**Background**

We install service equipment in restaurants, one site at a time. Owners ask for a robot in the shape of a waitress that carries dishes from kitchen to table along a marked route. Each site wants its own colours, and our fitter must set up and repair the robot there alone, with hand tools.

**Goals**

- A standing figure 1,550 mm tall with a lit face and a voice.
- Two trays carrying 5 kg each. The upper takes a 250 mm plate and a glass, its rim 900 to 1,150 mm above the floor. The lower takes 200 mm bowls and dishes 150 mm tall, its rim at 650 to 900 mm.
- Travel at 0.3 m/s, following curves of 500 mm radius.
- An emergency stop from full speed within 50 mm.
- Five hours' work at an average of 60 W.
- Guests send it home by touch. It detects obstacles near the floor and at tray height.

**Constraints**

- 60 robots a year.
- At most 650 mm wide, 900 mm long and 75 kg empty.
- Indoors, 0 to 40 °C, on level hard floors with steps of up to 3 mm.
- The route is a magnetic strip 30 to 50 mm wide, with 125 kHz RFID markers at the tables. Sensors read both from 20 to 40 mm above the floor.
- 24 V DC on board, charged from an outside charger. Orders come by Wi-Fi from a kitchen tablet.
- A 200 N kick at floor level must not bend the structure.
- Batteries, fuses and circuit boards must be reachable without taking the figure apart.
- Build cost of at most €4,000 each, and at most €15,000 for all tooling.

# The design

**What a tall figure with full trays asks of its base**

The trays must stand ahead of the body, so 10 kg hangs about 304 mm in front of the wheel axle: 98 N × 0.304 m = 30 N m. Trays and arms add roughly 10 N m. I plan for 63 kg empty and 73 kg laden, or 716 N on the floor. The cases that size the robot are this forward moment, the emergency stop, a 3 mm step and the kick.

**Six wheels, because the load comes and goes**

Two driven wheels on one axle steer by their speed difference. The cheapest base adds a single castor. The batteries sit 188 mm behind the axle and give 124 N × 0.188 m = 23 N m. With the castor behind, full trays (40 N m) tip the robot forward. With it in front, the batteries outweigh the empty trays and arms, and it tips back. So there are castors at both ends. About the front castor wheels, the batteries hold 44 N m against the payload's 14 N m.

Six rigid wheels would leave the drives hanging over a dip. Each drive therefore sits on a swing arm with 5° of travel each way, about 8 mm at the wheel. The spring gives 4.5 N/mm and is squeezed by 21 mm, so 94.5 N. Its lever is 164 mm against the wheel's 96 mm, which makes 161 N at the tyre. Motor and wheel add 25 N. The two tyres carry 372 N, a little over half the laden weight.

The arms trail, so pulling presses the tyres down and braking relieves them. At a friction of 0.6 each tyre then brakes with 86 N, and 172 N / 73 kg = 2.4 m/s². That stops the robot in 19 mm.

**Torque at the wheels**

Accelerating at 1 m/s² takes 73 N and rolling about 21 N, so 3.5 N m a wheel. A 3 mm step under a 50 mm castor needs 0.54 of its load. Even with all 344 N of castor load in front, that is 186 N, or 7 N m a wheel. The tyres grip with at least 223 N. A 60 W motor with a 50:1 planetary gearbox gives 7 N m rated and 14 N m peak.

At 60 rpm the 150 mm wheel runs at 0.47 m/s. The outer wheel needs 0.42 m/s on a 500 mm curve.

The hub is keyed straight on the gearbox shaft. If the robot rocks on to its drive wheels, each carries 358 N, or 417 N together with full braking; I allow 430 N, and the gearbox takes 500 N. Its maker must confirm that figure 35 mm out from the flange, at the tyre's middle; a separate wheel bearing would then add cost and width for nothing.

**A steel skeleton inside a light skin**

The shells could carry the trays, but then every seam would be structural and the figure hard to open. Instead a 30 × 30 × 3 mm steel mast stands on the top deck and carries an aluminium shoulder bar, and a bent 20 × 2.5 mm tube runs through each arm. Under 40 N m the mast sees 15 MPa and its top tilts 0.2°. A 20 × 20 × 2 mm tube would tilt 1.1° and drop the tray's front edge by more than 9 mm. Each arm tube sees 20 N m / 537 mm³ = 37 MPa.

The lower tray could have its own bracket through the skirt, but the skirt could then no longer lift off over the mast. It hangs from the hands on two aluminium hangers instead, and these also carry the guests' touch plates.

Arms bolted through plain clearance holes could sit 1.4° out. Hollow dowels round the shoulder screws remove that play.

The base plate is 10 mm steel: stiff, and useful low weight. Four hexagon posts carry the 4 mm top deck.

**Skins for sixty a year**

Injection moulds for a skirt a metre high would use up the tooling budget many times over. Skirt, head, jacket, arms, hatch and trays are vacuum formed in ABS on single-sided tools, which asks for draft, open edges and halves that part where the form is widest. The torso closes in at both ends, so it is rotationally moulded in PA6 and routed open. Neck, waistband, waist cover and ribs are printed in PETG, and the sleeve caps in resin. Jacket, waistband and sleeves are separate pieces, so a customer's colours need no masking.

The skirt hangs from the waist. Over 20 °C it grows about 1.5 mm more than the steel inside, so its hem is held by four rubber mounts that give in shear. One hem bracket alone takes the kick: 200 N × 106 mm / 149 mm³ = 142 MPa, in S235 steel.

Brackets and plates are laser-cut and bent, which needs no tools of their own. Pins, hubs, posts and side feet are turned; the pivot blocks are milled.

**Power, and stopping without the processor**

Five hours at 60 W is 300 Wh. Two 12 V 22 Ah lead-acid blocks hold 528 Wh, leaving 228 Wh for cold and age. Lithium would be lighter, but it costs more and takes away the weight that balances the trays.

The stop button has two contacts. One drops the drive relay; the other drops a relay on each driver that shorts the motor. Either stops the robot whatever the processor does, but only the second brakes it: with the first alone it coasts 73 kg × (0.3 m/s)² / (2 × 21 N) = 156 mm. A freewheel switch opens the shorts so that staff can push it.

Motors, castors, wheels, sensors, speaker and switches are bought. The floor sensors hang on slotted aluminium brackets, so the fitter sets their height on site.

**Leads that let the figure come apart**

Motor and battery leads stay in the base and pass the plates through grommets. Three looms are tied to the mast: one goes on to the face, and the others end in a socket on each shoulder, under the sleeve. Inside each arm two leads run beside the tube to the wrist, one for the touch plate and one for the tray sensor. Leads from the skirt plug in behind the hatch.

**Building and opening it**

Castors, side feet, posts and spring guides go on the base plate, then the drives, built up on the bench. Floor sensors, hem brackets, rear panel and batteries follow, then deck and mast as one. The base is wired and tested in the open before the skirt comes down over the mast; its 86 × 48 mm window passes the 68 × 42 mm mast head. Torso, shoulder bar, arms, hangers, neck, head and trays finish it.

Batteries, fuses and the base's boards lie behind a 224 × 368 mm opening. The face board is behind the head's front half, which two screws hold. Once the trays are off, an arm comes away with its sleeve screw, its plug and two shoulder screws.

**Check against the brief**

- Height: met, 1,550 mm. Width: met, 567 mm at the hem. Length: met, about 810 mm from hem to tray.
- Mass: met by estimate, 63 kg; to be weighed.
- Trays: met. Rims stand at 1,012 and 775 mm, the mats measure 402 × 286 and 362 × 226 mm, and about 165 mm is free under the forearms. The 5 kg loads are to be tested.
- Speed: met, 0.47 m/s at the wheel. Curve: met at 24 V, where the outer wheel needs 0.42 m/s; to be tested with nearly empty batteries.
- Emergency stop: to be tested. The base needs 19 mm at full grip, some 3 mm for the relays, and a little more as the shorted motors' braking fades. The laden figure also nods by up to 1°, and I estimate that this swings the trays about 18 mm forward, so their edge may come close to 50 mm. The whole path has to be worked out first, with the grip of the slipperiest floor.
- 3 mm steps: met on torque and grip; to be tested with full glasses.
- Five hours: met with new batteries in the warm, 300 of 528 Wh. For aged ones at 0 °C it isn't shown; their capacity must be worked out from the data sheet. Supply: met, 24 V, with a charging socket at the back.
- Temperature: the skirt's growth is taken up; the rest is to be tested.
- Strip and markers: met on height, sensor faces at 28 mm within 20 to 40 mm, and adjustable. Reading is to be tested, as metal near the marker reader weakens its field. Obstacle sensing, touch, face, voice and Wi-Fi: to be tested.
- Kick: met in the bracket at 142 MPa; the skirt and its rubber mounts are to be tested.
- Access: met for batteries, fuses and the base's boards; the face board needs the front of the head off, by two screws. Its lamps tie it to the face, so I ask the buyer: may this front count as a cover, like the hatch?
- One fitter with hand tools: reaching the batteries and boards or taking off an arm needs only screws, nuts and plugs undone. Whether one person can lift the figure off the base is open until its weight is worked out and the lift tried.
- Volume: met, every process suits 60 a year.
- Cost and tooling: not costed; quotes must be set against €4,000 and €15,000. Formed and printed shells, bent sheet and lead-acid batteries serve them.

One weak spot I can't leave to the springs among guests: with empty trays about 36 N m sideways, a 30 N push at the shoulder, lifts the castors on one side and the robot leans on its springs. They alone would let it lean about 6°, until the skirt's hem met the floor. So a fixed aluminium foot hangs from the base plate outside each drive wheel, 5 mm above the floor to clear a 3 mm step. Its edge stands about 120 mm outside the line of the castors and catches the lean at 5 / 120, or 2.4°. Before release the robot must be tested against toppling, empty and laden.

Weak spots I accept: there is no holding brake, so it belongs on level floors. The jacket's hem rises to the back and leaves the waist seam in view across most of the back.

design.py (build123d, millimetres) builds the pieces and their assembly, and ends with product, the parts list, where each made piece names the folder of its shop programs. Its other words: bodies: what moves as one, the first standing still; joins: how the copies of a body hold; joints: a tree, each at 0 in the pose drawn; stops: copies that meet at the end of a range; rolls: how it runs on the floor; springs: their two ends; cables: drawn only; order: each copy with the way it comes from, and how far; show: about six seconds of the product at work; along: threaded on before the wire is fixed; carries: the load of its use; yearly: how many are made in a year; spec: the ratings, loads, sizes and flows of such a product; drives: what moves each axis; tools: tool points with their payload. Part 1 of 3:

FILE: design.py
"""Waitress-shaped food serving robot: a track-guided two-wheel base under a fixed figure that carries two trays.

The robot faces -y and its left side is +x. Shells, plates and frame pieces are built where they stand;
arm pieces are built in the arm's plane, and drive pieces about the wheel's axle.
"""

import functools
import math
from bisect import bisect
from itertools import accumulate, pairwise

from build123d import *


SIDES = (1, -1)  # left, right
CLEAR = {3: 3.4, 4: 4.5, 5: 5.5, 6: 6.6, 8: 9}  # ISO 273 medium clearance holes
PITCH = {3: 0.5, 4: 0.7, 5: 0.8, 6: 1, 8: 1.25}
BOND, BUTT = 0.2, 0.15  # glue lines between shells: face on face, and edge to edge
DOWEL, DOWEL_TIGHT, DOWEL_FREE = (5, 12), 4.98, 5.08  # ISO 2338, and the reamed holes that it is pressed into and that it slides in

# ---- The figure. Upright rows are: height, half width, front, back, fullness (2 is an ellipse).
BODY_ROWS = [(-40, 284, -275, 327, 2), (30, 283, -275, 325, 2), (130, 280, -275, 320, 2), (250, 270, -266, 302, 2),
             (400, 249, -244, 268, 2), (550, 217, -208, 222, 2), (700, 177, -161, 167, 2), (800, 146, -128, 124, 2),
             (870, 121, -108, 92, 2), (935, 110, -100, 74, 2.1), (1000, 119, -110, 79, 2.2), (1060, 133, -124, 95, 2.3),
             (1120, 144, -129, 107, 2.4), (1180, 152, -116, 112, 2.5), (1230, 156, -88, 104, 2.5), (1259, 150, -61, 88, 2.4),
             (1277, 124, -40, 69, 2.2), (1288, 78, -21, 44, 2), (1293, 20, -5, 15, 2)]
HEAD_ROWS = [(1321, 5, -1, 9, 2), (1331, 50, -45, 53, 2), (1346, 74, -69, 77, 2.1), (1375, 94, -90, 98, 2.2),
             (1410, 103, -99, 107, 2.2), (1445, 105, -102, 110, 2.2), (1480, 102, -98, 106, 2.2), (1512, 89, -85, 93, 2.2),
             (1535, 64, -61, 69, 2.1), (1547, 31, -28, 36, 2), (1550, 5, -1, 9, 2)]
SLEEVE_ROWS = [(1105, 100, -67, 44, 2.6), (1150, 100, -67, 44, 2.6), (1185, 96, -65, 43, 2.6), (1220, 85, -58, 39, 2.5),
               (1250, 66, -46, 31, 2.3), (1270, 39, -29, 19, 2.1), (1277, 10, -11, 2, 2)]
# Arm rows, in the arm's plane: a point (y, z) of the outer outline, one of the inner outline, half width, fullness.
ARM_ROWS = [(24, 1216, -38, 1232, 31, 2), (21, 1148, -59, 1170, 38, 2), (-2, 1075, -81, 1103, 39, 2), (-26, 1010, -98, 1042, 37, 2),
            (-45, 962, -110, 1005, 36, 2), (-76, 928, -123, 989, 36, 2), (-127, 918, -143, 982, 35, 2), (-195, 923, -195, 981, 32, 2),
            (-262, 933, -262, 987, 30, 2.2), (-320, 936, -320, 988, 38, 2.5), (-372, 942, -372, 988, 39, 2.6),
            (-406, 951, -406, 981, 28, 2.3), (-419, 962, -419, 972, 9, 2)]

HEM_Z, SEAM_Z = 16, 1000
SKIRT_WALL, SHELL_WALL, THIN_WALL = 4, 3, 2.5
PARTING_Y = 4  # skirt and head are formed in halves that part at their widest; the skirt's seams are filled under the paint
BATTEN, FLANGE_RIM = (12, 10), 16  # width and depth of the battens behind those seams, and the waist flange's depth
SENSOR_ZS, SENSOR_HOLE = (155, 183), 16
RANGE_Y, RANGE_EYE, RANGE_SCREWS = -256, 15, [(29, 0), (-29, 0)]  # the range sensor's seat in the skirt
SPEAKER_Z, SPEAKER_D = 897, 94
SPEAKER_Y, GRILLE_Y = -76, -87  # the speaker's seat and the grille's
SPEAKER_PCD = 88
HEM_SCREW_Z, HEM_SCREW_ANGLES = 28, (30, 150, 250, 290)
MAST_WINDOW = (86, 48)  # in both waist flanges
WAIST_SCREWS = [(x, y) for x in (16, -16) for y in (37, -33)]
TORSO_HOLE = 9  # room to centre the torso on the neck
LOOM_X, LOOM_HOLE = 30.5, 18  # in the waist plate, under the mast window

HATCH_Z, HATCH_OPENING, HATCH_LAP = 316, (224, 368), 24  # batteries, boards and every plug of the figure lie behind it
HATCH_SCREWS = [(z, angle) for z, turn in ((170, 26.5), (316, 28), (462, 31.5)) for angle in (90 - turn, 90 + turn)]
PANEL_Z, PANEL_XS = 160, {"fuse": -68, "breaker": -42, "socket": 0, "freewheel": 42}
HATCH_HOLE_XS, HATCH_HOLE = [PANEL_XS[name] for name in ("breaker", "socket", "freewheel")], 32  # for a finger, or the charger's 20 plug
RIVET_NUT_D, RIVET_NUT_LIP = 6, 0.8  # M4
COVER_Z, COVER_HEIGHT, COVER_END_Y = 941, 86, 22
COVER_SCREW_ANGLES = (34, 146)
WELL_Y, WELL_SIZE, WELL_FLOOR, BUTTON_X = 68, (112, 50), 5, 32  # the stop button's whole head stands clear of the cover

JACKET_HEM, JACKET_RISE = (-45, 984), 9  # the hem passes this (y, z) and rises to the back by this angle
JACKET_EDGE = [(49, 1305), (38, 1272), (25, 1238), (19, 1190), (23, 1130), (35, 1080), (53, 1042), (76, 1015), (98, 994), (114, 966)]
SLEEVE_X, SLEEVE_HEM = 150, (246, -10, 1184)
SLEEVE_HEM_NORMAL = (-0.28, 0.25, 1)
CUFF = (1.5, 7)  # how far the bead round the sleeve's hem stands out, and its width
SLEEVE_WALL, SLEEVE_SCREW_Y, SHELF_Z, SHELF_T = 4, 26, 1197, 5  # its screw goes up behind the arm, through a shelf
SHOULDER_Y, SHOULDER_Z, ARMHOLE_D = -4, 1222, 74
BELT_TOP = [(-135, 828), (-116, 844), (-82, 880), (-58, 903), (-28, 916), (10, 904), (36, 884), (60, 869), (125, 856)]
BELT_BOTTOM = [(-150, 780), (-130, 797), (-95, 830), (-61, 867), (-25, 882), (30, 855), (64, 836), (135, 820)]
BELT_JOINT_GAP = 1  # on the parting, behind the elbows; it takes up the formed skirt's tolerance

NECK_Y, NECK_D, NECK_WALL = 2, 97, 3
NECK_ZS, NECK_SPIGOT_D = (1258, 1344), 80  # both ends are hidden
NECK_SCREW_Z, NECK_SCREW_X, NECK_FLAT_Y = 1302, 11, 39
CHIN_Z = 1332
VISOR_TOP, VISOR_BOTTOM = ((84, 1459), 1467), ((77, 1389), 1374)  # a corner (x, z), and the height of the middle
VISOR_WALL, VISOR_PANE, VISOR_BACK_Y = 2, (180, 106), -49  # the pane laps the opening inside
HEAD_SCREW_Z, HEAD_SCREW_ANGLE = 1449, -22
FACE_FOOT_SCREWS = [(22, -14), (-22, -14)]
NECK_INSERTS = FACE_FOOT_SCREWS + [(-x, 2 * PARTING_Y - y) for x, y in FACE_FOOT_SCREWS]

ARM_X, ARM_TOE = 199, 7  # each arm's plane turns in toward the hand
ARM_TOP_Z, PALM_Z = 1196, 982.5
CORE_D, CORE_WALL, CORE_BEND = 20, 2.5, 45
CORE_Z, CORE_LEAN, CORE_END_Y, CORE_TOP_Z = 957.5, 17, -345, 1236
RIB_Z, RIB_Y, RIB_T = 1130, -185, 10
LEAD_X, LEAD_Y, LEAD_Z, LEAD_HOLE = 19, -232, 957, 6  # the leads run beside the core and leave at the wrist
WRIST_X = 29.7  # the shell's half width where they leave

TRAY_WALL, TRAY_DEPTH, TRAY_RIM, TRAY_SLOPE, TRAY_CORNER = 3.6, 25.5, 13, 22, 46
UPPER_TRAY = (456, 340, -312, 1012)  # width, depth, middle y, height of the rim
LOWER_TRAY = (416, 280, -296, 775)
MAT_T, MAT_INSET = 2, 27
PALM_SCREW_YS, HANGER_SCREW_YS = (-275, -345), (-310, -375)  # the upper tray's and the hanger's, in the arm's plane
RIM_SCREW_X, RIM_SCREW_YS = 202, (-225, -360)
TRAY_SENSOR_X, TRAY_SENSOR_Y, TRAY_SENSOR_PITCH = 92, -405, 30

# ---- The frame under the trays and inside the figure
HANGER_X, HANGER_T, HANGER_BEND, HANGER_WEB, HANGER_LEAN = 213, 3, 4, 70, 13
HANGER_TOP, HANGER_FOOT = (-427, -205, 14), (-410, -190, 12)  # front, back and depth of each bar
HANGER_FLARES = (22, 32)  # the radii on which the web runs into the top bar and the foot
HANGER_REACH = (118, 196.5)  # where the upper and the lower flange end
TOUCH_Y, TOUCH_Z, TOUCH_SIZE, TOUCH_PITCH = -279, 932, (50, 86, 24), 60
TOUCH_LOOP = 34  # how far behind the touch plate its lead hangs, clear of the hanger's edge
TRAY_SENSOR_SIZE = (44, 20, 14)
UPPER_FLOOR_Z, LOWER_RIM_Z = UPPER_TRAY[3] - TRAY_DEPTH, LOWER_TRAY[3] - TRAY_WALL  # their undersides
PALM_BAR, PALM_BAR_YS, PALM_THREAD = 16, (-385, -265), 11
LUG_T, LUG_PITCH, LUG_THREAD, EAR_THREAD = 6, 40, 22, 8.5
LUG_DOWEL, LUG_DOWEL_HOLE, LUG_DOWEL_SEAT, LUG_DOWEL_DEPTH = (8.4, 10, 12), 10.02, 9.98, 7  # hollow dowels round the shoulder screws keep the trays level
SHOULDER_PLUG, SHOULDER_PLUG_AT = (32, 16, 9), (162, -20)  # on the shoulder bar, under the sleeve
MAST, MAST_WALL, MAST_PLATE_T = 30, 3, 6
TIE_ZS, TIED_X = (540, 890, 1090), 18  # where the looms are tied to the mast
SHOULDER_BAR = (60, 20)
BAR_SCREWS = [(x, y) for x in (25, -25) for y in (12, -12)]
FOOT_SCREWS = [(x, y) for x in (36, -36) for y in (36, -36)]
BAR_DOWELS, FOOT_DOWELS = [(25, 0), (-25, 2)], [(36, 0), (-36, 10)]  # each pair fits one way round only
FACE_Y, FACE_Z, FACE_T = -50, 1421, 2  # the bracket's front and the board's middle
FACE_SCREWS = [(x, y) for x in (28, -28) for y in (36, -10)]
EYE_X, EYE_Z, NOSE_Z, MOUTH_Z, LAMP_PITCH = 55, 1438, 1442, 1402, 6.6

# ---- The base
# The heavy plate and the batteries hold the centre of mass at z 350, or 420 with 5 kg on each tray. The springs put half of the laden
# weight on the drive wheels, for grip in an emergency stop. The swing arms trail, so that pulling adds to the wheels' load and braking takes from it.
BASE_Z, BASE_T, BASE_OVAL = 120, 10, (262, 280, 21)  # half width, half length, middle y
BASE_TOP, DECK_Z, DECK_T = BASE_Z + BASE_T, 380, 4
DECK_TOP, MAST_TOP_Z = DECK_Z + DECK_T, SHOULDER_Z - SHOULDER_BAR[1] / 2
DECK_HALF = [(105, -90), (105, 20), (152, 20), (152, 200), (40, 200), (40, 165)]  # the notch at the back frees the controller's aerial
POSTS, POST_HEX = [(x, y) for x in (85, -85) for y in (-70, 70)], 16
CASTORS = [(120, -186), (-120, -186), (150, 196), (-150, 196)]
CASTOR_D, CASTOR_H, CASTOR_TRAIL, CASTOR_PLATE, CASTOR_PITCH, PAD_PITCH = 50, 70, 20, 60, 46, 28
SIDE_FEET, SIDE_FOOT_D, SIDE_FOOT_Z = [(side * 244, 0) for side in SIDES], 24, 5  # outside the drive wheels, and clear of a 3 mm step
GROMMET_HOLE, MOTOR_LEAD_X = 30, 48
BASE_GROMMETS, DECK_GROMMETS = [(MOTOR_LEAD_X, 0), (-MOTOR_LEAD_X, 0), (0, -92), (36, 44)], [(72, 0), (-72, 0)]
BUFFER_D, BUFFER_T = 24, 5
FOAM, FOAM_SQUEEZED = (40, 20, 15), 11  # by 27%; takes up 2 either way in the batteries' height
MOUNT, MOUNT_END = (15, 15), (2, 7, 6)  # the hem's rubber mounts give 1.5 in shear as the skirt grows from 20 to 40 C; their ends: disc, boss, thread
HEM_BRACKET, HEM_BRACKET_T, HEM_BRACKET_SCREWS = (56, 52, 22), 4, [(16, -42), (-16, -42)]  # width, foot, width of the tip
BRACKET_T, BRACKET_SCREWS, SENSOR_PITCH = 2, [(18, -17), (-18, -17)], 30
TRACK_SENSOR_Y, READER_Y, FLOOR_SENSOR_Z = -115, 90, 38
BATTERY, BAY_Y, BAY_T = (181, 77, 167), 188, 1.5
BAY_HALF, BAY_STUDS = (91.5, 78.5), [(x, y) for x in (70, -70) for y in (55, -55)]
BATTERY_TOP = BASE_TOP + BAY_T + BATTERY[2]
BAY_HEIGHT, STRAP_T, STRAP_SCREW_X = 110, 2, 108
BAY_TOP, STRAP_Z = BASE_TOP + BAY_HEIGHT, BATTERY_TOP + FOAM_SQUEEZED
TERMINAL_X, TERMINAL_Y = 76, 26
PANEL_Y, PANEL_SCREWS = 292, [(20, -13), (-20, -13)]

# ---- Each drive, by distance from the middle of the robot
WHEEL_D, WHEEL_WIDTH, WHEEL_X, WHEEL_WEB_X = 150, 40, 200, 209
AXLE_Z, PIVOT_Y, PIVOT_Z, SWING = WHEEL_D / 2, -96, 48, 5
MOTOR_X, MOTOR_LENGTH, MOTOR_PCD, MOTOR_PILOT = 165, 136, 70, 50
SHAFT_D, SHAFT_XS, SHAFT_THREAD, KEY = 14, (MOTOR_X + 10, MOTOR_X + 40), 12.5, (5, 25)  # shoulder and end; DIN 332 M5 in the end
SWING_T, PIVOT_LENGTH, PIVOT_D, BUSH_D, BUSH_FLANGE, END_PLAY = 5, 60, 16, 20, 2, 0.35
BLOCK_LENGTH, BLOCK_WIDTH, BLOCK_TOP = PIVOT_LENGTH - 2 * (BUSH_FLANGE + END_PLAY), 32, BASE_Z - PIVOT_Z
BLOCK_X, BLOCK_SCREWS, BLOCK_DOWELS = MOTOR_X - PIVOT_LENGTH / 2, [(x, y) for x in (16, -16) for y in (9, -9)], [(22, 0), (-22, 0)]
BLOCK_SEAT = DOWEL[1] / 2 + 0.5
HUB_D, HUB_FLANGE, HUB_PILOT, HUB_PCD = 28, (60, 8), (32, 6), 46
HUB_KEYED_X, HUB_RELIEF_D, KEYWAY_TO = SHAFT_XS[1] + 1, 20, 9.3  # DIN 6885 keyway for a 14 shaft
SPRING_X, SPRING_Y, SPRING_Z, TAB_WIDTH = 135, 68, 52, 44
SPRING_D, SPRING_WIRE, SPRING_COILS, SPRING_FREE = 32, 3.2, 10, 89
GUIDE_D, GUIDE_STEM = 24, 12
POST_THREAD, PIVOT_THREAD, GUIDE_THREAD, BLOCK_THREAD, PAD_THREADS = 24, 16, 20, 15, {6: 12, 8: 18}

# ---- Electrics on the top deck, behind the hatch
BOARD_T, STANDOFF = 1.6, 12
BOARD_Z = DECK_Z + STANDOFF
CONTROLLER_Y, CONTROLLER_SIZE, DRIVER_X, DRIVER_Y, DRIVER_SIZE, BOARD_EDGE = 150, (140, 100), 112, 138, (70, 100), 5
CONTROLLER_PLUGS = {"left arm": (-50, 43), "waist": (-30, 43), "supply": (-12, 43), "relay": (3, 43), "face": (30, 43), "right arm": (50, 43),
                    "left drive": (-63, 24), "left encoder": (-63, 3), "speaker": (-63, -15), "reader": (-45, -43),
                    "right drive": (63, 24), "right encoder": (63, 3), "range": (63, -15), "track": (45, -43)}
DRIVER_PLUGS = {"supply": (17, -42), "signal": (-15.8, -43), "motor": (0, 19), "brake": (0, 31)}
FACE_PLUG = (0, 2)
BUS_AT, BUS_PITCH, BUS_SCREW_Y = {"plus": (-38, 64), "drive": (0, 86), "minus": (38, 64)}, 8, 29
RELAY_AT, RELAY_SCREW_Y = (-125, 62), 22


class Skin:
    """A smooth surface through rows: a natural cubic spline runs down each column."""

    def __init__(self, rows, outline):
        self.rows, self.outline = rows, outline
        self.run = [0, *accumulate(math.dist(a[:4], b[:4]) for a, b in pairwise(rows))]
        step = [b - a for a, b in pairwise(self.run)]
        self.bends = [[0.0] * len(rows[0]) for _ in rows]
        for _ in range(40):
            for k in range(1, len(rows) - 1):
                before, after = step[k - 1], step[k]
                self.bends[k] = [(6 * ((c - b) / after - (b - a) / before) - before * p - after * q) / (2 * (before + after))
                                 for a, b, c, p, q in zip(*rows[k - 1:k + 2], self.bends[k - 1], self.bends[k + 1])]

    def row(self, s):
        k = min(max(bisect(self.run, s) - 1, 0), len(self.rows) - 2)
        step = self.run[k + 1] - self.run[k]
        t = (s - self.run[k]) / step
        return [(1 - t) * a + t * b + step ** 2 / 6 * (((1 - t) ** 3 - 1 + t) * p + (t ** 3 - t) * q)
                for a, b, p, q in zip(self.rows[k], self.rows[k + 1], self.bends[k], self.bends[k + 1])]

    def station(self, z):
        """How far along an upright skin the height z lies."""
        low, high = 0, self.run[-1]
        for _ in range(40):
            middle = (low + high) / 2
            low, high = (middle, high) if self.row(middle)[0] < z else (low, middle)
        return low

    def point(self, s, angle):
        *sizes, fullness = self.row(s)
        c, n = math.cos(math.radians(angle)), math.sin(math.radians(angle))
        reach = (abs(c) ** fullness + abs(n) ** fullness) ** (-1 / fullness)
        return self.outline(*sizes, reach * c, reach * n)

    def normal(self, s, angle):
        around = self.point(s, angle + 0.1) - self.point(s, angle - 0.1)
        return around.cross(self.point(s + 0.1, angle) - self.point(s - 0.1, angle)).normalized()

    def seat(self, z, angle, out=0.0):
        """The tangent plane at a height and an angle from +x, out from the surface; its x lies level."""
        s = self.station(z)
        normal = self.normal(s, angle)
        return Plane(self.point(s, angle) + normal * out, Vector(0, 0, 1).cross(normal), normal)

    @functools.cache
    def solid(self, out=0.0, low=None, high=None, sections=30, points=36, seam=70):
        """The body inside the surface that lies out from this one; low and high are heights."""
        first, last = 0 if low is None else self.station(low), self.run[-1] if high is None else self.station(high)
        angles = [seam + 360 * k / points for k in range(points)]
        rings = []
        for k in range(sections):
            s = first + (last - first) * k / (sections - 1)
            ring = [self.point(s, a) + self.normal(s, a) * out for a in angles]
            if k in (0, sections - 1):
                middle, facing = sum(ring, Vector()) / points, (self.point(s, 0) - self.point(s, 180)).cross(self.point(s, 90) - self.point(s, 270))
                ring = [p.project_to_plane(Plane(middle, z_dir=facing)) for p in ring]
            rings.append(Wire(Edge.make_spline(ring, periodic=True, parameters=list(range(points + 1)))))
        return Solid.make_loft(rings)


def upright(z, half, front, back, u, v):
    return Vector(half * u, (front + back + (back - front) * v) / 2, z)


def figure(z, half, front, back, u, v):
    """An upright outline that is widest on the parting."""
    return Vector(half * u, PARTING_Y + (back - front) / 2 * v + ((front + back) / 2 - PARTING_Y) * abs(v) ** 1.5, z)


def limb(y0, z0, y1, z1, half, u, v):
    return Vector(half * v, (y0 + y1 + (y0 - y1) * u) / 2, (z0 + z1 + (z0 - z1) * u) / 2)


BODY, HEAD, SLEEVE, ARM = Skin(BODY_ROWS, figure), Skin(HEAD_ROWS, upright), Skin(SLEEVE_ROWS, upright), Skin(ARM_ROWS, limb)
JACKET_HEM_PLANE = Plane((0, *JACKET_HEM), (1, 0, 0), Vector(0, 0, 1).rotate(Axis.X, JACKET_RISE))
SLEEVE_HEM_PLANE = Plane(SLEEVE_HEM, z_dir=SLEEVE_HEM_NORMAL)


def skirt_form(out):
    return BODY.solid(out, HEM_Z - 30, SEAM_Z + 30, 48)


def chest_form(out):
    return BODY.solid(out, SEAM_Z - 60, None, 40)


def waist_form(out):
    return BODY.solid(out, 765, SEAM_Z + 15, 14)


def lower_form(out):
    return BODY.solid(out, 50, 590, 16)


def arm_form(out):
    return ARM.solid(out, None, None, 56, 20, 135)


def arm_place(side):
    return Pos(side * ARM_X, 0, 0) * Rot(0, 0, -side * ARM_TOE)


def facing(at, along):
    """A place whose z points along a direction."""
    return Plane(at, z_dir=along).location


def bore(place, d, depth, above=0.0):
    """A round hole in the piece that is being built, from a place down its z."""
    with Locations(place * Pos(0, 0, above)):
        Cylinder(d / 2, depth + above, align=(Align.CENTER, Align.CENTER, Align.MAX), mode=Mode.SUBTRACT)


def hatch_seats(out=0.0):
    return [BODY.seat(z, angle, out).location for z, angle in HATCH_SCREWS]


def cover_seats(out=0.0):
    return [BODY.seat(COVER_Z, angle, out).location for angle in COVER_SCREW_ANGLES]


def levelled(plane, out):
    """A seat whose axis lies level."""
    return Plane(plane.origin, plane.x_dir, plane.x_dir.cross(Vector(0, 0, 1))).offset(out).location


def hem_seats(out=0.0):
    return [levelled(BODY.seat(HEM_SCREW_Z, angle), out) for angle in HEM_SCREW_ANGLES]


def head_seats(out=0.0, way=-1):
    """The two screws of the head's front half (-1), or of its rear half (1)."""
    return [levelled(HEAD.seat(HEAD_SCREW_Z, angle + 90 * (way + 1)), out) for angle in (HEAD_SCREW_ANGLE, 180 - HEAD_SCREW_ANGLE)]


def waist_flange_holes(screw_d=CLEAR[6]):
    with BuildSketch() as openings:
        RectangleRounded(*MAST_WINDOW, 8)
        with Locations(*WAIST_SCREWS):
            Circle(screw_d / 2)
    return openings.sketch


def back_openings():
    """The service opening and the one behind the waist cover, drawn in x and z."""
    with BuildSketch() as openings:
        with Locations((0, HATCH_Z)):
            RectangleRounded(*HATCH_OPENING, 25)
        with Locations((0, COVER_Z)):
            RectangleRounded(WELL_SIZE[0] + 24, WELL_SIZE[1] + 12, 24)
    return openings.sketch


def parting(way):
    """The edge of a front half (-1), or of a rear half (1)."""
    return Plane((0, PARTING_Y + way * BUTT / 2, 0), z_dir=(0, way, 0))


@functools.cache
def skirt_shell():
    """Ends just under the seam, so that the torso sits on the waist flange alone."""
    with BuildPart() as skirt:
        add(skirt_form(0))
        split(bisect_by=Plane.XY.offset(SEAM_Z - 0.5), keep=Keep.BOTTOM)
        split(bisect_by=Plane.XY.offset(HEM_Z))
        add(skirt_form(-SKIRT_WALL), mode=Mode.SUBTRACT)
    return skirt.part


def make_skirt_front():
    with BuildPart() as half:
        add(skirt_shell())
        split(bisect_by=parting(-1))
        with BuildSketch(Plane.XZ):
            with Locations((0, SPEAKER_Z)):
                Circle(SPEAKER_D / 2 + BOND)
            with Locations(*[(0, z) for z in SENSOR_ZS]):
                Circle(SENSOR_HOLE / 2)
        extrude(amount=400, mode=Mode.SUBTRACT)
        for seat in hem_seats()[2:]:
            bore(seat, CLEAR[4], 8, 2)
    return half.part


def make_skirt_rear():
    with BuildPart() as half:
        add(skirt_shell())
        split(bisect_by=parting(1))
        extrude(Plane.XZ * back_openings(), -400, mode=Mode.SUBTRACT)
        for seat in hatch_seats() + cover_seats():
            bore(seat, RIVET_NUT_D, 8, 2)
        for seat in hem_seats()[:2]:
            bore(seat, CLEAR[4], 8, 2)
    return half.part


@functools.cache
def make_seam_batten():
    """Bonded behind a side seam of the skirt, half on each half."""
    low, high, glued = HEM_Z + 4, SEAM_Z - FLANGE_RIM - 4, SKIRT_WALL + 1.5 * BOND
    outer, inner = ([(p.X, p.Z) for k in range(41) for p in [BODY.seat(low + (high - low) * k / 40, 0, -out).origin]] for out in (glued, glued + BATTEN[1]))
    with BuildPart() as batten:
        with BuildSketch(Plane.XZ):
            with BuildLine():
                Spline(outer)
                Spline(inner)
                Line(outer[0], inner[0])
                Line(outer[-1], inner[-1])
            make_face()
        extrude(amount=BATTEN[0] / 2, both=True)
    return batten.part


def make_waist_flange():
    """Bonded into the top of the skirt, which hangs by it on the mast's waist plate."""
    with BuildPart() as flange:
        add(waist_form(-SKIRT_WALL - BOND))
        split(bisect_by=Plane.XY.offset(SEAM_Z), keep=Keep.BOTTOM)
        split(bisect_by=Plane.XY.offset(SEAM_Z - FLANGE_RIM))
        add(waist_form(-2 * SKIRT_WALL - BOND).split(Plane.XY.offset(SEAM_Z - SKIRT_WALL), Keep.BOTTOM), mode=Mode.SUBTRACT)
        extrude(Plane.XY.offset(SEAM_Z + 1) * waist_flange_holes(), -SKIRT_WALL - 2, mode=Mode.SUBTRACT)
    return flange.part


RANGE_SEAT = Plane((0, RANGE_Y, sum(SENSOR_ZS) / 2), (1, 0, 0), (0, -1, 0))
RANGE_EYES = [(0, z - RANGE_SEAT.origin.Z) for z in SENSOR_ZS]


def make_sensor_holder():
    """Bonded behind the skirt's two eyes, so that the range sensor goes with the skirt."""
    with BuildPart() as holder:
        with BuildSketch(RANGE_SEAT):
            RectangleRounded(72, 56, 8)
            holes(RANGE_EYES, RANGE_EYE + 0.6)
        extrude(amount=25)
        add(lower_form(-SKIRT_WALL - BOND), mode=Mode.INTERSECT)
        for x, y in RANGE_SCREWS:
            bore(RANGE_SEAT.location * Pos(x, y) * DOWN, 2.3, 8)
    return holder.part


def make_torso():
    with BuildPart() as torso:
        add(chest_form(0))
        split(bisect_by=Plane.XY.offset(SEAM_Z))
        add(chest_form(-SHELL_WALL).split(Plane.XY.offset(SEAM_Z + SHELL_WALL)), mode=Mode.SUBTRACT)
        extrude(Plane.XY.offset(SEAM_Z - 1) * waist_flange_holes(TORSO_HOLE), SHELL_WALL + 2, mode=Mode.SUBTRACT)
        bore(Pos(0, NECK_Y, 1310), NECK_D + 2, 70)
        bore(facing((200, SHOULDER_Y, SHOULDER_Z), (1, 0, 0)), ARMHOLE_D, 400)
    return torso.part


def jacket_opening():
    """What is cut away down the front of the jacket's left half, drawn in x and z."""
    with BuildSketch() as opening:
        with BuildLine():
            Spline(JACKET_EDGE)
            Polyline(JACKET_EDGE[-1], (-10, JACKET_EDGE[-1][1]), (-10, JACKET_EDGE[0][1]), JACKET_EDGE[0])
        make_face()
    return opening.sketch


@functools.cache
def make_jacket_left():
    """The jacket stands proud of the torso and doubles its wall round the arm's root."""
    with BuildPart() as jacket:
        add(chest_form(BOND + THIN_WALL))
        add(chest_form(BOND), mode=Mode.SUBTRACT)
        split(bisect_by=JACKET_HEM_PLANE)
        split(bisect_by=Plane.YZ.offset(0.5))
        bore(Pos(0, NECK_Y, 1310), NECK_D + 6, 70)
        extrude(Plane.XZ.offset(-NECK_Y) * jacket_opening(), 200, dir=(0, -1, 0), mode=Mode.SUBTRACT)
        bore(facing((200, SHOULDER_Y, SHOULDER_Z), (1, 0, 0)), ARMHOLE_D, 100)
    return jacket.part


def mirrored(part):
    with BuildPart() as other:
        add(part.mirror(Plane.YZ))
    return other.part


def make_jacket_right():
    return mirrored(make_jacket_left())


def sleeve_seat(side):
    """Under the sleeve's shelf, below the ear of the shoulder lug."""
    return arm_place(side) * Pos(-side * (CORE_D + LUG_T) / 2, SLEEVE_SCREW_Y, SHELF_Z)


@functools.cache
def make_sleeve_left():
    """Covers the arm's plug and the screws that hold the arm to the shoulder bar; one screw from below holds it, pushed up to the jacket."""
    outside, cuff, inside = (Pos(SLEEVE_X, 0, 0) * SLEEVE.solid(out, None, None, 22, 28) for out in (0, CUFF[0], -SLEEVE_WALL))
    with BuildPart() as sleeve:
        add(outside)
        add(cuff.split(SLEEVE_HEM_PLANE.offset(CUFF[1]), Keep.BOTTOM))
        add(inside, mode=Mode.SUBTRACT)
        with BuildPart():
            with BuildSketch(sleeve_seat(1)):
                with Locations((0, 10)):
                    Rectangle(20, 32)
                SlotOverall(CLEAR[4] + 3, CLEAR[4], mode=Mode.SUBTRACT)
            extrude(amount=SHELF_T)
            add(Pos(SLEEVE_X, 0, 0) * SLEEVE.solid(-1, None, None, 22, 28), mode=Mode.INTERSECT)
        split(bisect_by=SLEEVE_HEM_PLANE)
        split(bisect_by=Plane.YZ.offset(SLEEVE_X - 18))
        add(chest_form(BOND + THIN_WALL + BUTT), mode=Mode.SUBTRACT)
    return sleeve.part


def make_sleeve_right():
    return mirrored(make_sleeve_left())


@functools.cache
def belt_ring():
    with BuildPart() as belt:
        with BuildSketch(Plane.YZ):
            with BuildLine():
                Spline(BELT_TOP)
                Spline(BELT_BOTTOM)
                Line(BELT_TOP[0], BELT_BOTTOM[0])
                Line(BELT_TOP[-1], BELT_BOTTOM[-1])
            make_face()
        extrude(amount=200, both=True)
        add(waist_form(BOND + 2), mode=Mode.INTERSECT)
        add(waist_form(BOND), mode=Mode.SUBTRACT)
    return belt.part


def belt_half(way):
    with BuildPart() as half:
        add(belt_ring())
        split(bisect_by=Plane((0, PARTING_Y + way * BELT_JOINT_GAP / 2, 0), z_dir=(0, way, 0)))
    return half.part


def make_belt_front():
    return belt_half(-1)


def make_belt_rear():
    return belt_half(1)


def hatch_outline():
    with BuildSketch() as outline:
        with Locations((0, HATCH_Z)):
            Rectangle(*(size + 2 * HATCH_LAP for size in HATCH_OPENING))
        holes([(x, PANEL_Z) for x in HATCH_HOLE_XS], HATCH_HOLE)
    return outline.sketch


def make_hatch():
    with BuildPart() as hatch:
        extrude(Plane.XZ * hatch_outline(), -400)
        add(lower_form(RIVET_NUT_LIP + SHELL_WALL), mode=Mode.INTERSECT)
        add(lower_form(RIVET_NUT_LIP), mode=Mode.SUBTRACT)
        for seat in hatch_seats(RIVET_NUT_LIP + SHELL_WALL):
            bore(seat, CLEAR[5], 6, 2)
    return hatch.part


def make_waist_cover():
    """Closes the opening at the small of the back; its shallow well is the flat seat of the stop and power buttons."""
    with BuildPart() as cover:
        with BuildSketch(Plane.YZ):
            with Locations((COVER_END_Y + 100, COVER_Z)):
                SlotOverall(200, COVER_HEIGHT)
        extrude(amount=150, both=True)
        add(waist_form(RIVET_NUT_LIP), mode=Mode.SUBTRACT)
        for y, flare in ((WELL_Y - WELL_FLOOR, 0), (WELL_Y + 22, 12)):
            with BuildSketch(Plane.XZ.offset(-y)):
                with Locations((0, COVER_Z)):
                    RectangleRounded(WELL_SIZE[0] + 6 + flare, WELL_SIZE[1] + 6, 23)
        loft()
        add(waist_form(RIVET_NUT_LIP + 2), mode=Mode.INTERSECT)
        with BuildSketch(Plane.XZ.offset(-WELL_Y)):
            with Locations((0, COVER_Z)):
                RectangleRounded(*WELL_SIZE, 20)
        extrude(amount=-50, mode=Mode.SUBTRACT)
        for side in SIDES:  # IEC 60947-5-1 22 mm mounting holes
            bore(facing((side * BUTTON_X, WELL_Y, COVER_Z), (0, 1, 0)), 22.4, WELL_FLOOR)
        for seat in cover_seats(RIVET_NUT_LIP + 2):
            bore(seat, CLEAR[5], 5, 2)
    return cover.part


def speaker_screws():
    return [Pos(0, SPEAKER_Y, SPEAKER_Z) * Rot(-90, 0, 0) * p for p in PolarLocations(SPEAKER_PCD / 2, 4, 45).local_locations]


def make_speaker_ring():
    """A spigot that fills the skirt's opening, and a flange that is bonded behind it."""
    with BuildPart() as ring:
        back = Plane((0, SPEAKER_Y, SPEAKER_Z), (1, 0, 0), (0, -1, 0))
        with BuildSketch(back):
            Circle(SPEAKER_D / 2 + 4)
        extrude(amount=50)
        add(waist_form(-SKIRT_WALL - BOND), mode=Mode.INTERSECT)
        with BuildSketch(back):
            Circle(SPEAKER_D / 2)
        extrude(amount=50)
        add(waist_form(1), mode=Mode.INTERSECT)
        bore(back.offset(60).location, SPEAKER_D - 8, 60 - SPEAKER_Y + GRILLE_Y)
        bore(back.offset(60).location, 74, 60)
        for place in speaker_screws():
            bore(place, 2.3, 9)
    return ring.part


def make_grille():
    with BuildPart() as grille:
        with BuildSketch():
            Circle(SPEAKER_D / 2 - 4.3)
            Circle(2, mode=Mode.SUBTRACT)
            for ring in range(1, 6):
                with PolarLocations(6.5 * ring, 6 * ring):
                    Circle(2, mode=Mode.SUBTRACT)
        extrude(amount=1)
    return grille.part


def visor_outline():
    """The face opening, drawn in x and z."""
    ((top_x, top_z), brow), ((low_x, low_z), chin) = VISOR_TOP, VISOR_BOTTOM
    with BuildSketch() as outline:
        with BuildLine():
            ThreePointArc((-top_x, top_z), (0, brow), (top_x, top_z))
            ThreePointArc((-low_x, low_z), (0, chin), (low_x, low_z))
            for side in SIDES:
                Line((side * top_x, top_z), (side * low_x, low_z))
        make_face()
        fillet(outline.vertices(), 6)
    return outline.sketch


@functools.cache
def head_shell():
    with BuildPart() as head:
        add(HEAD.solid(0))
        add(HEAD.solid(-SHELL_WALL), mode=Mode.SUBTRACT)
        split(bisect_by=Plane.XY.offset(CHIN_Z))
    return head.part


def make_head_front():
    with BuildPart() as half:
        add(head_shell())
        split(bisect_by=parting(-1))
        extrude(Plane.XZ * visor_outline(), 150, dir=(0, -1, 0), mode=Mode.SUBTRACT)
        for seat in head_seats():
            bore(seat, CLEAR[4], 6, 2)
    return half.part


def make_head_rear():
    with BuildPart() as half:
        add(head_shell())
        split(bisect_by=parting(1))
        for seat in head_seats(way=1):
            bore(seat, CLEAR[4], 6, 2)
    return half.part


def make_visor():
    with BuildPart() as visor:
        with BuildSketch(Plane.XZ.offset(-VISOR_BACK_Y)):
            with Locations((0, (VISOR_TOP[1] + VISOR_BOTTOM[1]) / 2)):
                Rectangle(*VISOR_PANE)
        extrude(amount=80)
        add(HEAD.solid(-SHELL_WALL - BOND), mode=Mode.INTERSECT)
        add(HEAD.solid(-SHELL_WALL - BOND - VISOR_WALL), mode=Mode.SUBTRACT)
    return visor.part


def make_neck():
    """A collar that passes into the torso; the head's halves sit on its shoulder and close round its spigot."""
    low, high = NECK_ZS
    with BuildPart() as neck:
        with BuildSketch(Plane((0, NECK_Y, low))):
            Circle(NECK_D / 2)
        extrude(amount=CHIN_Z - BOND - low)
        with BuildSketch(Plane((0, PARTING_Y, CHIN_Z - BOND))):
            Circle(NECK_SPIGOT_D / 2)
        extrude(amount=high - CHIN_Z + BOND)
        chamfer(neck.edges().sort_by(Axis.Z)[0], 1)
        with BuildSketch(Plane.XY.offset(low)):
            with Locations((0, NECK_Y)):
                Circle(NECK_D / 2 - NECK_WALL)
            with Locations((0, NECK_FLAT_Y + 10)):
                Rectangle(NECK_D, 20, mode=Mode.SUBTRACT)
        extrude(amount=CHIN_Z - 4 - low, mode=Mode.SUBTRACT)
        bore(Pos(0, PARTING_Y, high), 18, 20)
        for x, y in NECK_INSERTS:  # for heat-set inserts M4
            bore(Pos(x, y, high), 5, 8)
        for side in SIDES:
            seat = facing((side * NECK_SCREW_X, NECK_FLAT_Y + 6, NECK_SCREW_Z), (0, 1, 0))
            bore(seat, CLEAR[5], 6)
            bore(seat, 11, 0, 10)
    return neck.part


@functools.cache
def arm_shell():
    with BuildPart() as arm:
        add(arm_form(0))
        add(arm_form(-THIN_WALL), mode=Mode.SUBTRACT)
        split(bisect_by=Plane.XY.offset(ARM_TOP_Z), keep=Keep.BOTTOM)
        with BuildSketch(Plane.XY.offset(PALM_Z)):  # the palm is trimmed flat, and the hanger's flange covers it
            with Locations((0, -315)):
                Rectangle(100, 240)
        extrude(amount=20, mode=Mode.SUBTRACT)
    return arm.part


def arm_parting(way):  # each arm is two formed halves
    return Plane((way * BUTT / 2, 0, 0), z_dir=(way, 0, 0))


def arm_half(way):
    with BuildPart() as half:
        add(arm_shell())
        split(bisect_by=arm_parting(way))
        bore(facing((way * 40, LEAD_Y, LEAD_Z), (way, 0, 0)), LEAD_HOLE, 25)
    return half.part


@functools.cache
def make_arm_shell_left():
    """The left half of either arm."""
    return arm_half(1)


@functools.cache
def make_arm_shell_right():
    return arm_half(-1)


def core_y(z):
    """Where the upper arm's core passes a height, in the arm's plane."""
    return SHOULDER_Y - (SHOULDER_Z - z) * math.tan(math.radians(CORE_LEAN))


def rib(plane):
    """A bulkhead that slides sideways onto the core and carries both shells; one lead passes its slot, and one its hole."""
    with BuildPart() as bulkhead:
        with BuildSketch(plane):
            Rectangle(110, 110)
            with Locations((30, 0)):
                SlotCenterToCenter(60, CORE_D + BOND, mode=Mode.SUBTRACT)
            with Locations((-LEAD_X, 0)):
                Circle(4, mode=Mode.SUBTRACT)
        extrude(amount=RIB_T / 2, both=True)
        add(arm_form(-THIN_WALL - BOND), mode=Mode.INTERSECT)
    return bulkhead.part


@functools.cache
def make_upper_rib():
    return rib(Plane((0, core_y(RIB_Z), RIB_Z), (1, 0, 0), Vector(0, 0, 1).rotate(Axis.X, -CORE_LEAN)))


@functools.cache
def make_lower_rib():
    return rib(Plane((0, RIB_Y, CORE_Z), (1, 0, 0), (0, -1, 0)))


def tray_hollow(size, grow=0.0):
    """The room inside a tray, or with grow its outer body; the rim's top is at z = 0."""
    depth, slope = TRAY_DEPTH - TRAY_WALL + grow, math.radians(TRAY_SLOPE)
    inset = TRAY_RIM + TRAY_WALL - 2 - grow / math.cos(slope)
    with BuildPart() as hollow:
        with BuildSketch():
            RectangleRounded(size[0] - 2 * inset, size[1] - 2 * inset, TRAY_CORNER - inset)
        extrude(amount=-depth, taper=TRAY_SLOPE)
        fillet(hollow.edges().group_by(Axis.Z)[0], 4 + grow)
    return hollow.part


def tray(size, holes, countersunk):
    with BuildPart() as dish:
        with BuildSketch():
            RectangleRounded(*size[:2], TRAY_CORNER)
        extrude(amount=-TRAY_WALL)
        add(tray_hollow(size, TRAY_WALL))
        add(tray_hollow(size), mode=Mode.SUBTRACT)
        with Locations(*[(x, y - size[2], (TRAY_WALL - TRAY_DEPTH) * countersunk) for x, y in holes]):
            if countersunk:
                CounterSinkHole(CLEAR[4] / 2, 4.5, TRAY_WALL + 1, 90)
            else:
                Hole(CLEAR[4] / 2, TRAY_WALL + 0.5)
    return dish.part


def palm_screws(side, ys=PALM_SCREW_YS):
    return [(round(p.X, 1), round(p.Y, 1)) for p in ((arm_place(side) * Pos(0, y)).position for y in ys)]


def rim_screws(side):
    return [(side * RIM_SCREW_X, y) for y in RIM_SCREW_YS]


def tray_sensor_screws(side):
    return [(side * TRAY_SENSOR_X + way * TRAY_SENSOR_PITCH / 2, TRAY_SENSOR_Y) for way in SIDES]


def upper_tray_holes():
    return [hole for side in SIDES for hole in palm_screws(side) + tray_sensor_screws(side)]


def make_upper_tray():
    return tray(UPPER_TRAY, upper_tray_holes(), True)


def make_lower_tray():
    return tray(LOWER_TRAY, rim_screws(1) + rim_screws(-1), False)


def mat(size):  # the sheet's fine embossing is left off
    with BuildPart() as sheet:
        with BuildSketch():
            RectangleRounded(size[0] - 2 * MAT_INSET, size[1] - 2 * MAT_INSET, TRAY_CORNER - MAT_INSET)
        extrude(amount=MAT_T)
    return sheet.part


def make_upper_mat():
    return mat(UPPER_TRAY)


def make_lower_mat():
    return mat(LOWER_TRAY)


# ---- Sheet metal

def fold(at, out, inside, width, t, radius=None, angle=90):
    """Bends the sheet that is being built, at a point of its edge on the bend's inner face; gives the flange's inner face."""
    out, inside, radius = Vector(out), Vector(inside), radius or t
    axis = Axis(Vector(at) + inside * radius, out.cross(inside))
    revolve(Face.make_rect(width, t, Plane(Vector(at) - inside * t / 2, axis.direction, out)), axis, angle)
    turned = inside.rotate(Axis((0, 0, 0), axis.direction), angle)
    return Plane(axis.position - turned * radius, axis.direction, turned)


def leg(plane, width, length, t, corner=4, end=None):
    """A flange on the plane that fold gives; it tapers to the width end."""
    end = end or width
    with BuildSketch() as flange:
        Polygon((-width / 2, 0), (width / 2, 0), (end / 2, length), (-end / 2, length), align=None)
        if corner:
            fillet(flange.vertices().group_by(Axis.Y)[-1], corner)
    extrude(plane * flange.sketch, t, dir=-plane.z_dir)


def angle_plate(width, foot, height, t, upright=None, tip=None):
    """An L whose foot lies on z = 0 toward -y, and whose upright has its back on y = 0."""
    with BuildPart() as plate:
        leg(Plane((0, -2 * t, t), (-1, 0, 0)), width, foot - 2 * t, t)
        leg(fold((0, -2 * t, t), (0, 1, 0), (0, 0, 1), upright or width, t), upright or width, height - 2 * t, t, end=tip)
    return plate.part


def holes(points, d):
    """Round holes in the sketch that is being drawn."""
    with Locations(*points):
        Circle(d / 2, mode=Mode.SUBTRACT)


def plan(places, points):
    """Where the points of a pattern lie, seen from above, for each place of the pattern."""
    return [(round(p.X, 2), round(p.Y, 2)) for place in places for point in points for p in [(place * Pos(*point)).position]]


def square(pitch):
    return [(x * pitch / 2, y * pitch / 2) for x in SIDES for y in SIDES]


def circle_of(pcd):
    return square(pcd / math.sqrt(2))


def corners(size):
    return [(x * (size[0] / 2 - BOARD_EDGE), y * (size[1] / 2 - BOARD_EDGE)) for x in SIDES for y in SIDES]


# ---- Where things stand in the base

DOWN = Rot(0, 180, 0)
HEM_SEATS, HEM_DROP = hem_seats(-SKIRT_WALL - 0.1 - MOUNT[1]), BASE_TOP + HEM_BRACKET_T - HEM_SCREW_Z
HEM_BRACKETS = [seat * Pos(0, HEM_DROP, 0) * Rot(90, 0, 0) for seat in HEM_SEATS]
SENSOR_BRACKETS = [Pos(0, y, BASE_Z) * DOWN for y in (TRACK_SENSOR_Y, READER_Y)]
PANEL, BAY = Pos(0, PANEL_Y, BASE_TOP), Pos(0, BAY_Y, BASE_TOP)
BLOCKS = [Pos(side * BLOCK_X, PIVOT_Y, PIVOT_Z) for side in SIDES]
PADS = [Pos(x, y, CASTOR_H) for x, y in CASTORS]
PAD_SCREWS = [(0, way * PAD_PITCH / 2) for way in SIDES]
SPRINGS = [(side * SPRING_X, SPRING_Y) for side in SIDES]
CONTROLLER, DRIVERS = Pos(0, CONTROLLER_Y, BOARD_Z) * Rot(0, 0, 180), [Pos(side * DRIVER_X, DRIVER_Y, BOARD_Z) for side in SIDES]
BUSES, RELAY = {name: Pos(x, y, DECK_TOP) * Rot(0, 0, -90) for name, (x, y) in BUS_AT.items()}, Pos(*RELAY_AT, DECK_TOP) * Rot(0, 0, 180)
BOARD_SCREWS = plan([CONTROLLER], corners(CONTROLLER_SIZE)) + plan(DRIVERS, corners(DRIVER_SIZE))
DECK_SCREWS = plan(BUSES.values(), [(0, way * BUS_SCREW_Y) for way in SIDES]) + plan([RELAY], [(0, RELAY_SCREW_Y)])
BASE_TAPS = plan(HEM_BRACKETS, HEM_BRACKET_SCREWS) + plan(SENSOR_BRACKETS, BRACKET_SCREWS) + plan([PANEL], PANEL_SCREWS)
BASE_DRILLED = {CLEAR[6]: plan(BLOCKS, BLOCK_SCREWS) + SPRINGS, CLEAR[5]: plan([BAY], BAY_STUDS), DOWEL_FREE: plan(BLOCKS, BLOCK_DOWELS)}


def axle(side, x, y=0, z=AXLE_Z):
    """A place on a wheel's axle, or on a line beside it; z points outward and x down."""
    return Pos(side * x, y, z) * Rot(0, 0, 90 - 90 * side) * Rot(0, 90, 0)


def pivot(side, x):
    return axle(side, x, PIVOT_Y, PIVOT_Z)


def buffer_z(way):
    """The face of the buffer that the spring's tab meets at the upper (1) or the lower (-1) end of its swing."""
    face, turn = SPRING_Z - PIVOT_Z - SWING_T * (way < 0), math.radians(way * SWING)
    return round(PIVOT_Z + face / math.cos(turn) + (SPRING_Y - PIVOT_Y + BUFFER_D / 2) * math.tan(turn), 1)


GUIDE_SHOULDER_Z, GUIDE_END_Z = buffer_z(1) + BUFFER_T, buffer_z(-1) - BUFFER_T


# ---- The chassis

def make_base_plate():
    with BuildPart() as plate:
        with BuildSketch(Plane.XY.offset(BASE_Z)):
            with Locations((0, BASE_OVAL[2])):
                Ellipse(*BASE_OVAL[:2])
            with Locations(*[(side * (WHEEL_X - 7), 0) for side in SIDES]):
                RectangleRounded(66, WHEEL_D + 6, 6, mode=Mode.SUBTRACT)
            for bracket in HEM_BRACKETS:  # notches for their uprights
                with Locations(Pos(0, 0, -BASE_TOP - HEM_BRACKET_T) * bracket * DOWN * Pos(0, 20 - 2 * HEM_BRACKET_T - 1)):
                    RectangleRounded(HEM_BRACKET[0] + 12, 40, 5, mode=Mode.SUBTRACT)
            holes(POSTS + plan(PADS, PAD_SCREWS) + SIDE_FEET, CLEAR[8])
            holes(BASE_GROMMETS, GROMMET_HOLE)
            holes(BASE_TAPS, 4)
            for d, points in BASE_DRILLED.items():
                holes(points, d)
        extrude(amount=BASE_T)
    return plate.part


def make_top_deck():
    with BuildPart() as deck:
        with BuildSketch(Plane.XY.offset(DECK_Z)) as outline:
            Polygon(*DECK_HALF, *[(-x, y) for x, y in DECK_HALF[::-1]], align=None)
            fillet(outline.vertices(), 15)
            holes(POSTS + FOOT_SCREWS, CLEAR[8])
            holes(FOOT_DOWELS, DOWEL_FREE)
            holes(DECK_GROMMETS, GROMMET_HOLE)
            holes(BOARD_SCREWS, 4.2)  # for self-clinching standoffs M3
            holes(DECK_SCREWS, CLEAR[4])
        extrude(amount=DECK_T)
    return deck.part


def tapped(place, d, depth):
    """A blind tapped hole, drilled three pitches deeper than its thread."""
    bore(place, d, depth)
    bore(place, d - PITCH[d], depth + 3 * PITCH[d])


@functools.cache
def make_post():
    with BuildPart() as bar:
        with BuildSketch():
            RegularPolygon(POST_HEX / 2, 6, major_radius=False)
        extrude(amount=DECK_Z - BASE_TOP)
        tapped(Pos(0, 0, DECK_Z - BASE_TOP), 8, POST_THREAD)
        tapped(DOWN, 8, POST_THREAD)
    return bar.part


@functools.cache
def make_castor_pad():
    with BuildPart() as pad:
        with BuildSketch():
            Rectangle(CASTOR_PLATE, CASTOR_PLATE)
        extrude(amount=BASE_Z - CASTOR_H)
        for x, y in square(CASTOR_PITCH):
            tapped(Pos(x, y) * DOWN, 6, PAD_THREADS[6])
        for x, y in PAD_SCREWS:
            tapped(Pos(x, y, BASE_Z - CASTOR_H), 8, PAD_THREADS[8])
    return pad.part


@functools.cache
def make_side_foot():
    """Hangs from the base plate outside a drive wheel, and catches the robot when a push leans it over."""
    d, height = SIDE_FOOT_D, BASE_Z - SIDE_FOOT_Z
    with BuildPart() as foot:
        add(turned((0, 0), (d - 6, 0), (d, 3), (d, height), (0, height)))
        tapped(Pos(0, 0, height), 8, PAD_THREADS[8])
    return foot.part


@functools.cache
def make_hem_bracket():
    """One alone takes a kick of 200 N on the hem at 140 MPa; its tip is narrow to pass the castor."""
    width, foot, tip = HEM_BRACKET
    with BuildPart() as bracket:
        add(angle_plate(width, foot, HEM_DROP + 9, HEM_BRACKET_T, tip=tip))
        for x, y in HEM_BRACKET_SCREWS:
            bore(Pos(x, y, HEM_BRACKET_T), CLEAR[4], HEM_BRACKET_T)
        bore(facing((0, 0, HEM_DROP), (0, 1, 0)), CLEAR[4], HEM_BRACKET_T)
    return bracket.part


@functools.cache
def make_sensor_bracket():
    """Aluminium, so that it doesn't draw the floor strip's field; the slots set the sensor's height."""
    with BuildPart() as bracket:
        add(angle_plate(60, 26, 94, BRACKET_T))
        for x, y in BRACKET_SCREWS:
            bore(Pos(x, y, BRACKET_T), CLEAR[4], BRACKET_T)
        with BuildSketch(Plane.XZ):
            with Locations(*[(side * SENSOR_PITCH / 2, 69) for side in SIDES]):
                SlotCenterToCenter(34, CLEAR[4], rotation=90)
        extrude(amount=BRACKET_T, mode=Mode.SUBTRACT)
    return bracket.part


def make_rear_panel():
    with BuildPart() as panel:
        add(angle_plate(164, 21, 50, BRACKET_T))
        for x, y in PANEL_SCREWS:
            bore(Pos(x, y, BRACKET_T), CLEAR[4], BRACKET_T)
        for name, x in PANEL_XS.items():
            bore(facing((x, 0, PANEL_Z - BASE_TOP), (0, 1, 0)), 22.3 if name == "socket" else 12.3, BRACKET_T)
    return panel.part


def make_battery_bay():
    (half_x, half_y), t = BAY_HALF, BAY_T
    with BuildPart() as bay:
        with BuildSketch():
            RectangleRounded(2 * (half_x - t), 2 * (half_y - t), 3)
            holes(BAY_STUDS, 5)  # for self-clinching studs M5
        extrude(amount=t)
        for way in SIDES:
            leg(fold((0, way * (half_y - t), t), (0, way, 0), (0, 0, 1), 160, t), 160, 10, t)
            wall = fold((way * (half_x - t), 0, t), (way, 0, 0), (0, 0, 1), 136, t)
            leg(wall, 136, BAY_HEIGHT - 4 * t, t, 0, 60)
            leg(fold((way * (half_x + t), 0, BAY_HEIGHT - 2 * t), (0, 0, 1), (way, 0, 0), 60, t), 60, 23, t)
            bore(Pos(way * STRAP_SCREW_X, 0, BAY_HEIGHT), 6.4, t)  # for a self-clinching nut M5
    return bay.part


def make_battery_strap():
    t, half, drop = STRAP_T, BAY_HALF[0] + 0.5, STRAP_Z - BAY_TOP
    with BuildPart() as strap:
        with BuildSketch():
            Rectangle(2 * (half - t), 60)
        extrude(amount=t)
        for way in SIDES:
            leg(fold((way * (half - t), 0, 0), (way, 0, 0), (0, 0, -1), 60, t), 60, drop - 3 * t, t, 0)
            leg(fold((way * (half + t), 0, 2 * t - drop), (0, 0, -1), (way, 0, 0), 60, t), 60, 21, t)
            bore(Pos(way * STRAP_SCREW_X, 0, t - drop), CLEAR[5], t)
    return strap.part


@functools.cache
def make_buffer():
    """A rubber ring ends the swing arm's travel each way."""
    with BuildPart() as ring:
        with BuildSketch():
            Circle(BUFFER_D / 2)
            Circle(GUIDE_STEM / 2 - 0.2, mode=Mode.SUBTRACT)  # grips the spring guide's stem
        extrude(amount=BUFFER_T)
    return ring.part

# ---- The drives

@functools.cache
def make_swing_arm_left():
    """A fork that trails from the pivot block: the motor sits on its pilot in the long cheek, whose tail carries the spring."""
    t, radius, half, rim = SWING_T, 1.5 * SWING_T, 22, MOTOR_PILOT / 2 + 11
    front, back, tail = PIVOT_Y - 21, SPRING_Y + TAB_WIDTH / 2, SPRING_Z + radius
    rounded = [(PIVOT_Y, PIVOT_Z - half), (rim, AXLE_Z - rim), (rim, tail), (back, tail + 24), (rim, AXLE_Z + rim), (-rim, AXLE_Z + rim), (PIVOT_Y, PIVOT_Z + half)]
    with BuildPart() as arm:
        with BuildSketch(Plane.YZ.offset(MOTOR_X)) as cheek:
            Polygon((front, PIVOT_Z - half), *rounded[:3], (back, tail), *rounded[3:], (front, PIVOT_Z + half), align=None)
            fillet(cheek.vertices().filter_by(lambda v: (v.X, v.Y) in rounded), 8)
            with Locations((0, AXLE_Z)):
                Circle(MOTOR_PILOT / 2 + 0.15, mode=Mode.SUBTRACT)
                holes(circle_of(MOTOR_PCD), CLEAR[5])
        extrude(amount=t, dir=(1, 0, 0))
        tab = fold((MOTOR_X, SPRING_Y, tail), (0, 0, -1), (-1, 0, 0), TAB_WIDTH, t, radius)
        leg(tab, TAB_WIDTH, MOTOR_X - radius - SPRING_X + 21, t, 10)
        web = fold((MOTOR_X, front, PIVOT_Z), (0, -1, 0), (-1, 0, 0), 2 * half, t, radius)
        leg(web, 2 * half, PIVOT_LENGTH - 2 * radius, t, 0)
        leg(fold((MOTOR_X - PIVOT_LENGTH + radius, front - radius, PIVOT_Z), (-1, 0, 0), (0, 1, 0), 2 * half, t, radius), 2 * half, 39, t, 12)
        bore(pivot(1, MOTOR_X + t), 8.4, PIVOT_LENGTH + 2 * t)
        with BuildSketch(Plane.XY.offset(SPRING_Z)):
            with Locations((SPRING_X, SPRING_Y + 0.5)):
                SlotOverall(GUIDE_STEM + 5, GUIDE_STEM + 1.5, rotation=90)
        extrude(amount=-t, mode=Mode.SUBTRACT)
    return arm.part


def make_swing_arm_right():
    return mirrored(make_swing_arm_left())


@functools.cache
def make_pivot_block():
    with BuildPart() as block:
        with BuildSketch(Plane.YZ):
            Circle(BLOCK_WIDTH / 2)
            Rectangle(BLOCK_WIDTH, BLOCK_TOP, align=(Align.CENTER, Align.MIN))
            Circle(BUSH_D / 2, mode=Mode.SUBTRACT)  # H7
        extrude(amount=BLOCK_LENGTH / 2, both=True)
        chamfer(block.edges().filter_by(GeomType.CIRCLE).filter_by(lambda e: e.radius < BLOCK_WIDTH / 2 - 1), 0.5)
        for x, y in BLOCK_SCREWS:
            tapped(Pos(x, y, BLOCK_TOP), 6, BLOCK_THREAD)
        for x, y in BLOCK_DOWELS:
            bore(Pos(x, y, BLOCK_TOP), DOWEL_TIGHT, BLOCK_SEAT)
            bore(Pos(x, y, BLOCK_TOP), 4.8, BLOCK_SEAT + 0.5)
    return block.part


def turned(*outline):
    """A round piece from its half section, as (diameter, z)."""
    with BuildPart() as piece:
        with BuildSketch(Plane.XZ):
            Polygon(*[(d / 2, z) for d, z in outline], align=None)
        revolve(axis=Axis.Z)
    return piece.part


def pivot_pin_outline():
    d = PIVOT_D - 0.04
    return [(d - 1, 0), (d, 0.5), (d, PIVOT_LENGTH - 0.5), (d - 1, PIVOT_LENGTH)]


@functools.cache
def make_pivot_pin():
    with BuildPart() as pin:
        add(turned((0, 0), *pivot_pin_outline(), (0, PIVOT_LENGTH)))
        tapped(Pos(0, 0, PIVOT_LENGTH), 8, PIVOT_THREAD)
        tapped(DOWN, 8, PIVOT_THREAD)
    return pin.part


def hub_outline():
    """The outside from the motor's end; z is the distance from the robot's middle."""
    start, end = SHAFT_XS[0], WHEEL_WEB_X + HUB_PILOT[1]
    (flange_d, flange_t), pilot = HUB_FLANGE, HUB_PILOT[0] - 0.04
    return [(HUB_D - 1, start), (HUB_D, start + 0.5), (HUB_D, WHEEL_WEB_X - flange_t), (flange_d, WHEEL_WEB_X - flange_t),
            (flange_d, WHEEL_WEB_X), (pilot, WHEEL_WEB_X), (pilot, end - 1), (pilot - 2, end)]


@functools.cache
def make_wheel_hub():
    """Keyed on the gearbox's shaft, and drawn up to its shoulder by a screw in its end; the wheel loads the shaft with 430 N at most."""
    outline, start = hub_outline(), SHAFT_XS[0]
    with BuildPart() as hub:
        add(turned((SHAFT_D, start + 0.5), (SHAFT_D + 1, start), *outline, (HUB_RELIEF_D, outline[-1][1]), (HUB_RELIEF_D, HUB_KEYED_X), (SHAFT_D, HUB_KEYED_X)))
        with BuildSketch(Plane.XY.offset(start)):
            Rectangle(KEYWAY_TO, KEY[0], align=(Align.MIN, Align.CENTER))
        extrude(amount=HUB_KEYED_X - start, mode=Mode.SUBTRACT)
        for x, y in circle_of(HUB_PCD):
            bore(Pos(x, y, WHEEL_WEB_X), 6, HUB_FLANGE[1])
    return hub.part


def guide_outline():
    shoulder, top = GUIDE_SHOULDER_Z - GUIDE_END_Z, BASE_Z - GUIDE_END_Z
    return [(GUIDE_STEM - 1, 0), (GUIDE_STEM, 0.5), (GUIDE_STEM, shoulder), (GUIDE_D - 2, shoulder), (GUIDE_D, shoulder + 1), (GUIDE_D, top)]


@functools.cache
def make_spring_guide():
    """Hangs from the base plate inside the spring; its stem passes the swing arm's tab and carries both buffers."""
    outline = guide_outline()
    with BuildPart() as guide:
        add(turned((0, 0), *outline, (0, outline[-1][1])))
        tapped(Pos(0, 0, outline[-1][1]), 6, GUIDE_THREAD)
        tapped(DOWN, 6, GUIDE_THREAD)
    return guide.part


@functools.cache
def make_spring():  # drawn as the room that its coils take
    with BuildPart() as spring:
        with BuildSketch():
            Circle(SPRING_D / 2)
            Circle(SPRING_D / 2 - SPRING_WIRE, mode=Mode.SUBTRACT)
        extrude(amount=BASE_Z - SPRING_Z)
    return spring.part


# ---- The mast, the arms' cores and the hangers

MAST_CORNER = 4.5
WAIST_PLATE_Z, LOOMS = SEAM_Z - SKIRT_WALL - MAST_PLATE_T, [(side * LOOM_X, 0) for side in SIDES]


def make_mast():
    with BuildPart() as mast:
        with BuildSketch(Plane.XY.offset(DECK_TOP + MAST_PLATE_T)):
            RectangleRounded(MAST, MAST, MAST_CORNER)
            RectangleRounded(MAST - 2 * MAST_WALL, MAST - 2 * MAST_WALL, MAST_CORNER - MAST_WALL, mode=Mode.SUBTRACT)
        extrude(amount=MAST_TOP_Z - DECK_TOP - 2 * MAST_PLATE_T)
    return mast.part


def make_mast_foot():
    with BuildPart() as foot:
        with BuildSketch(Plane.XY.offset(DECK_TOP)):
            RectangleRounded(100, 100, 12)
            holes(FOOT_SCREWS, CLEAR[8])
            holes(FOOT_DOWELS, DOWEL_TIGHT)
            holes([(0, 0)], 12)  # vent
        extrude(amount=MAST_PLATE_T)
    return foot.part
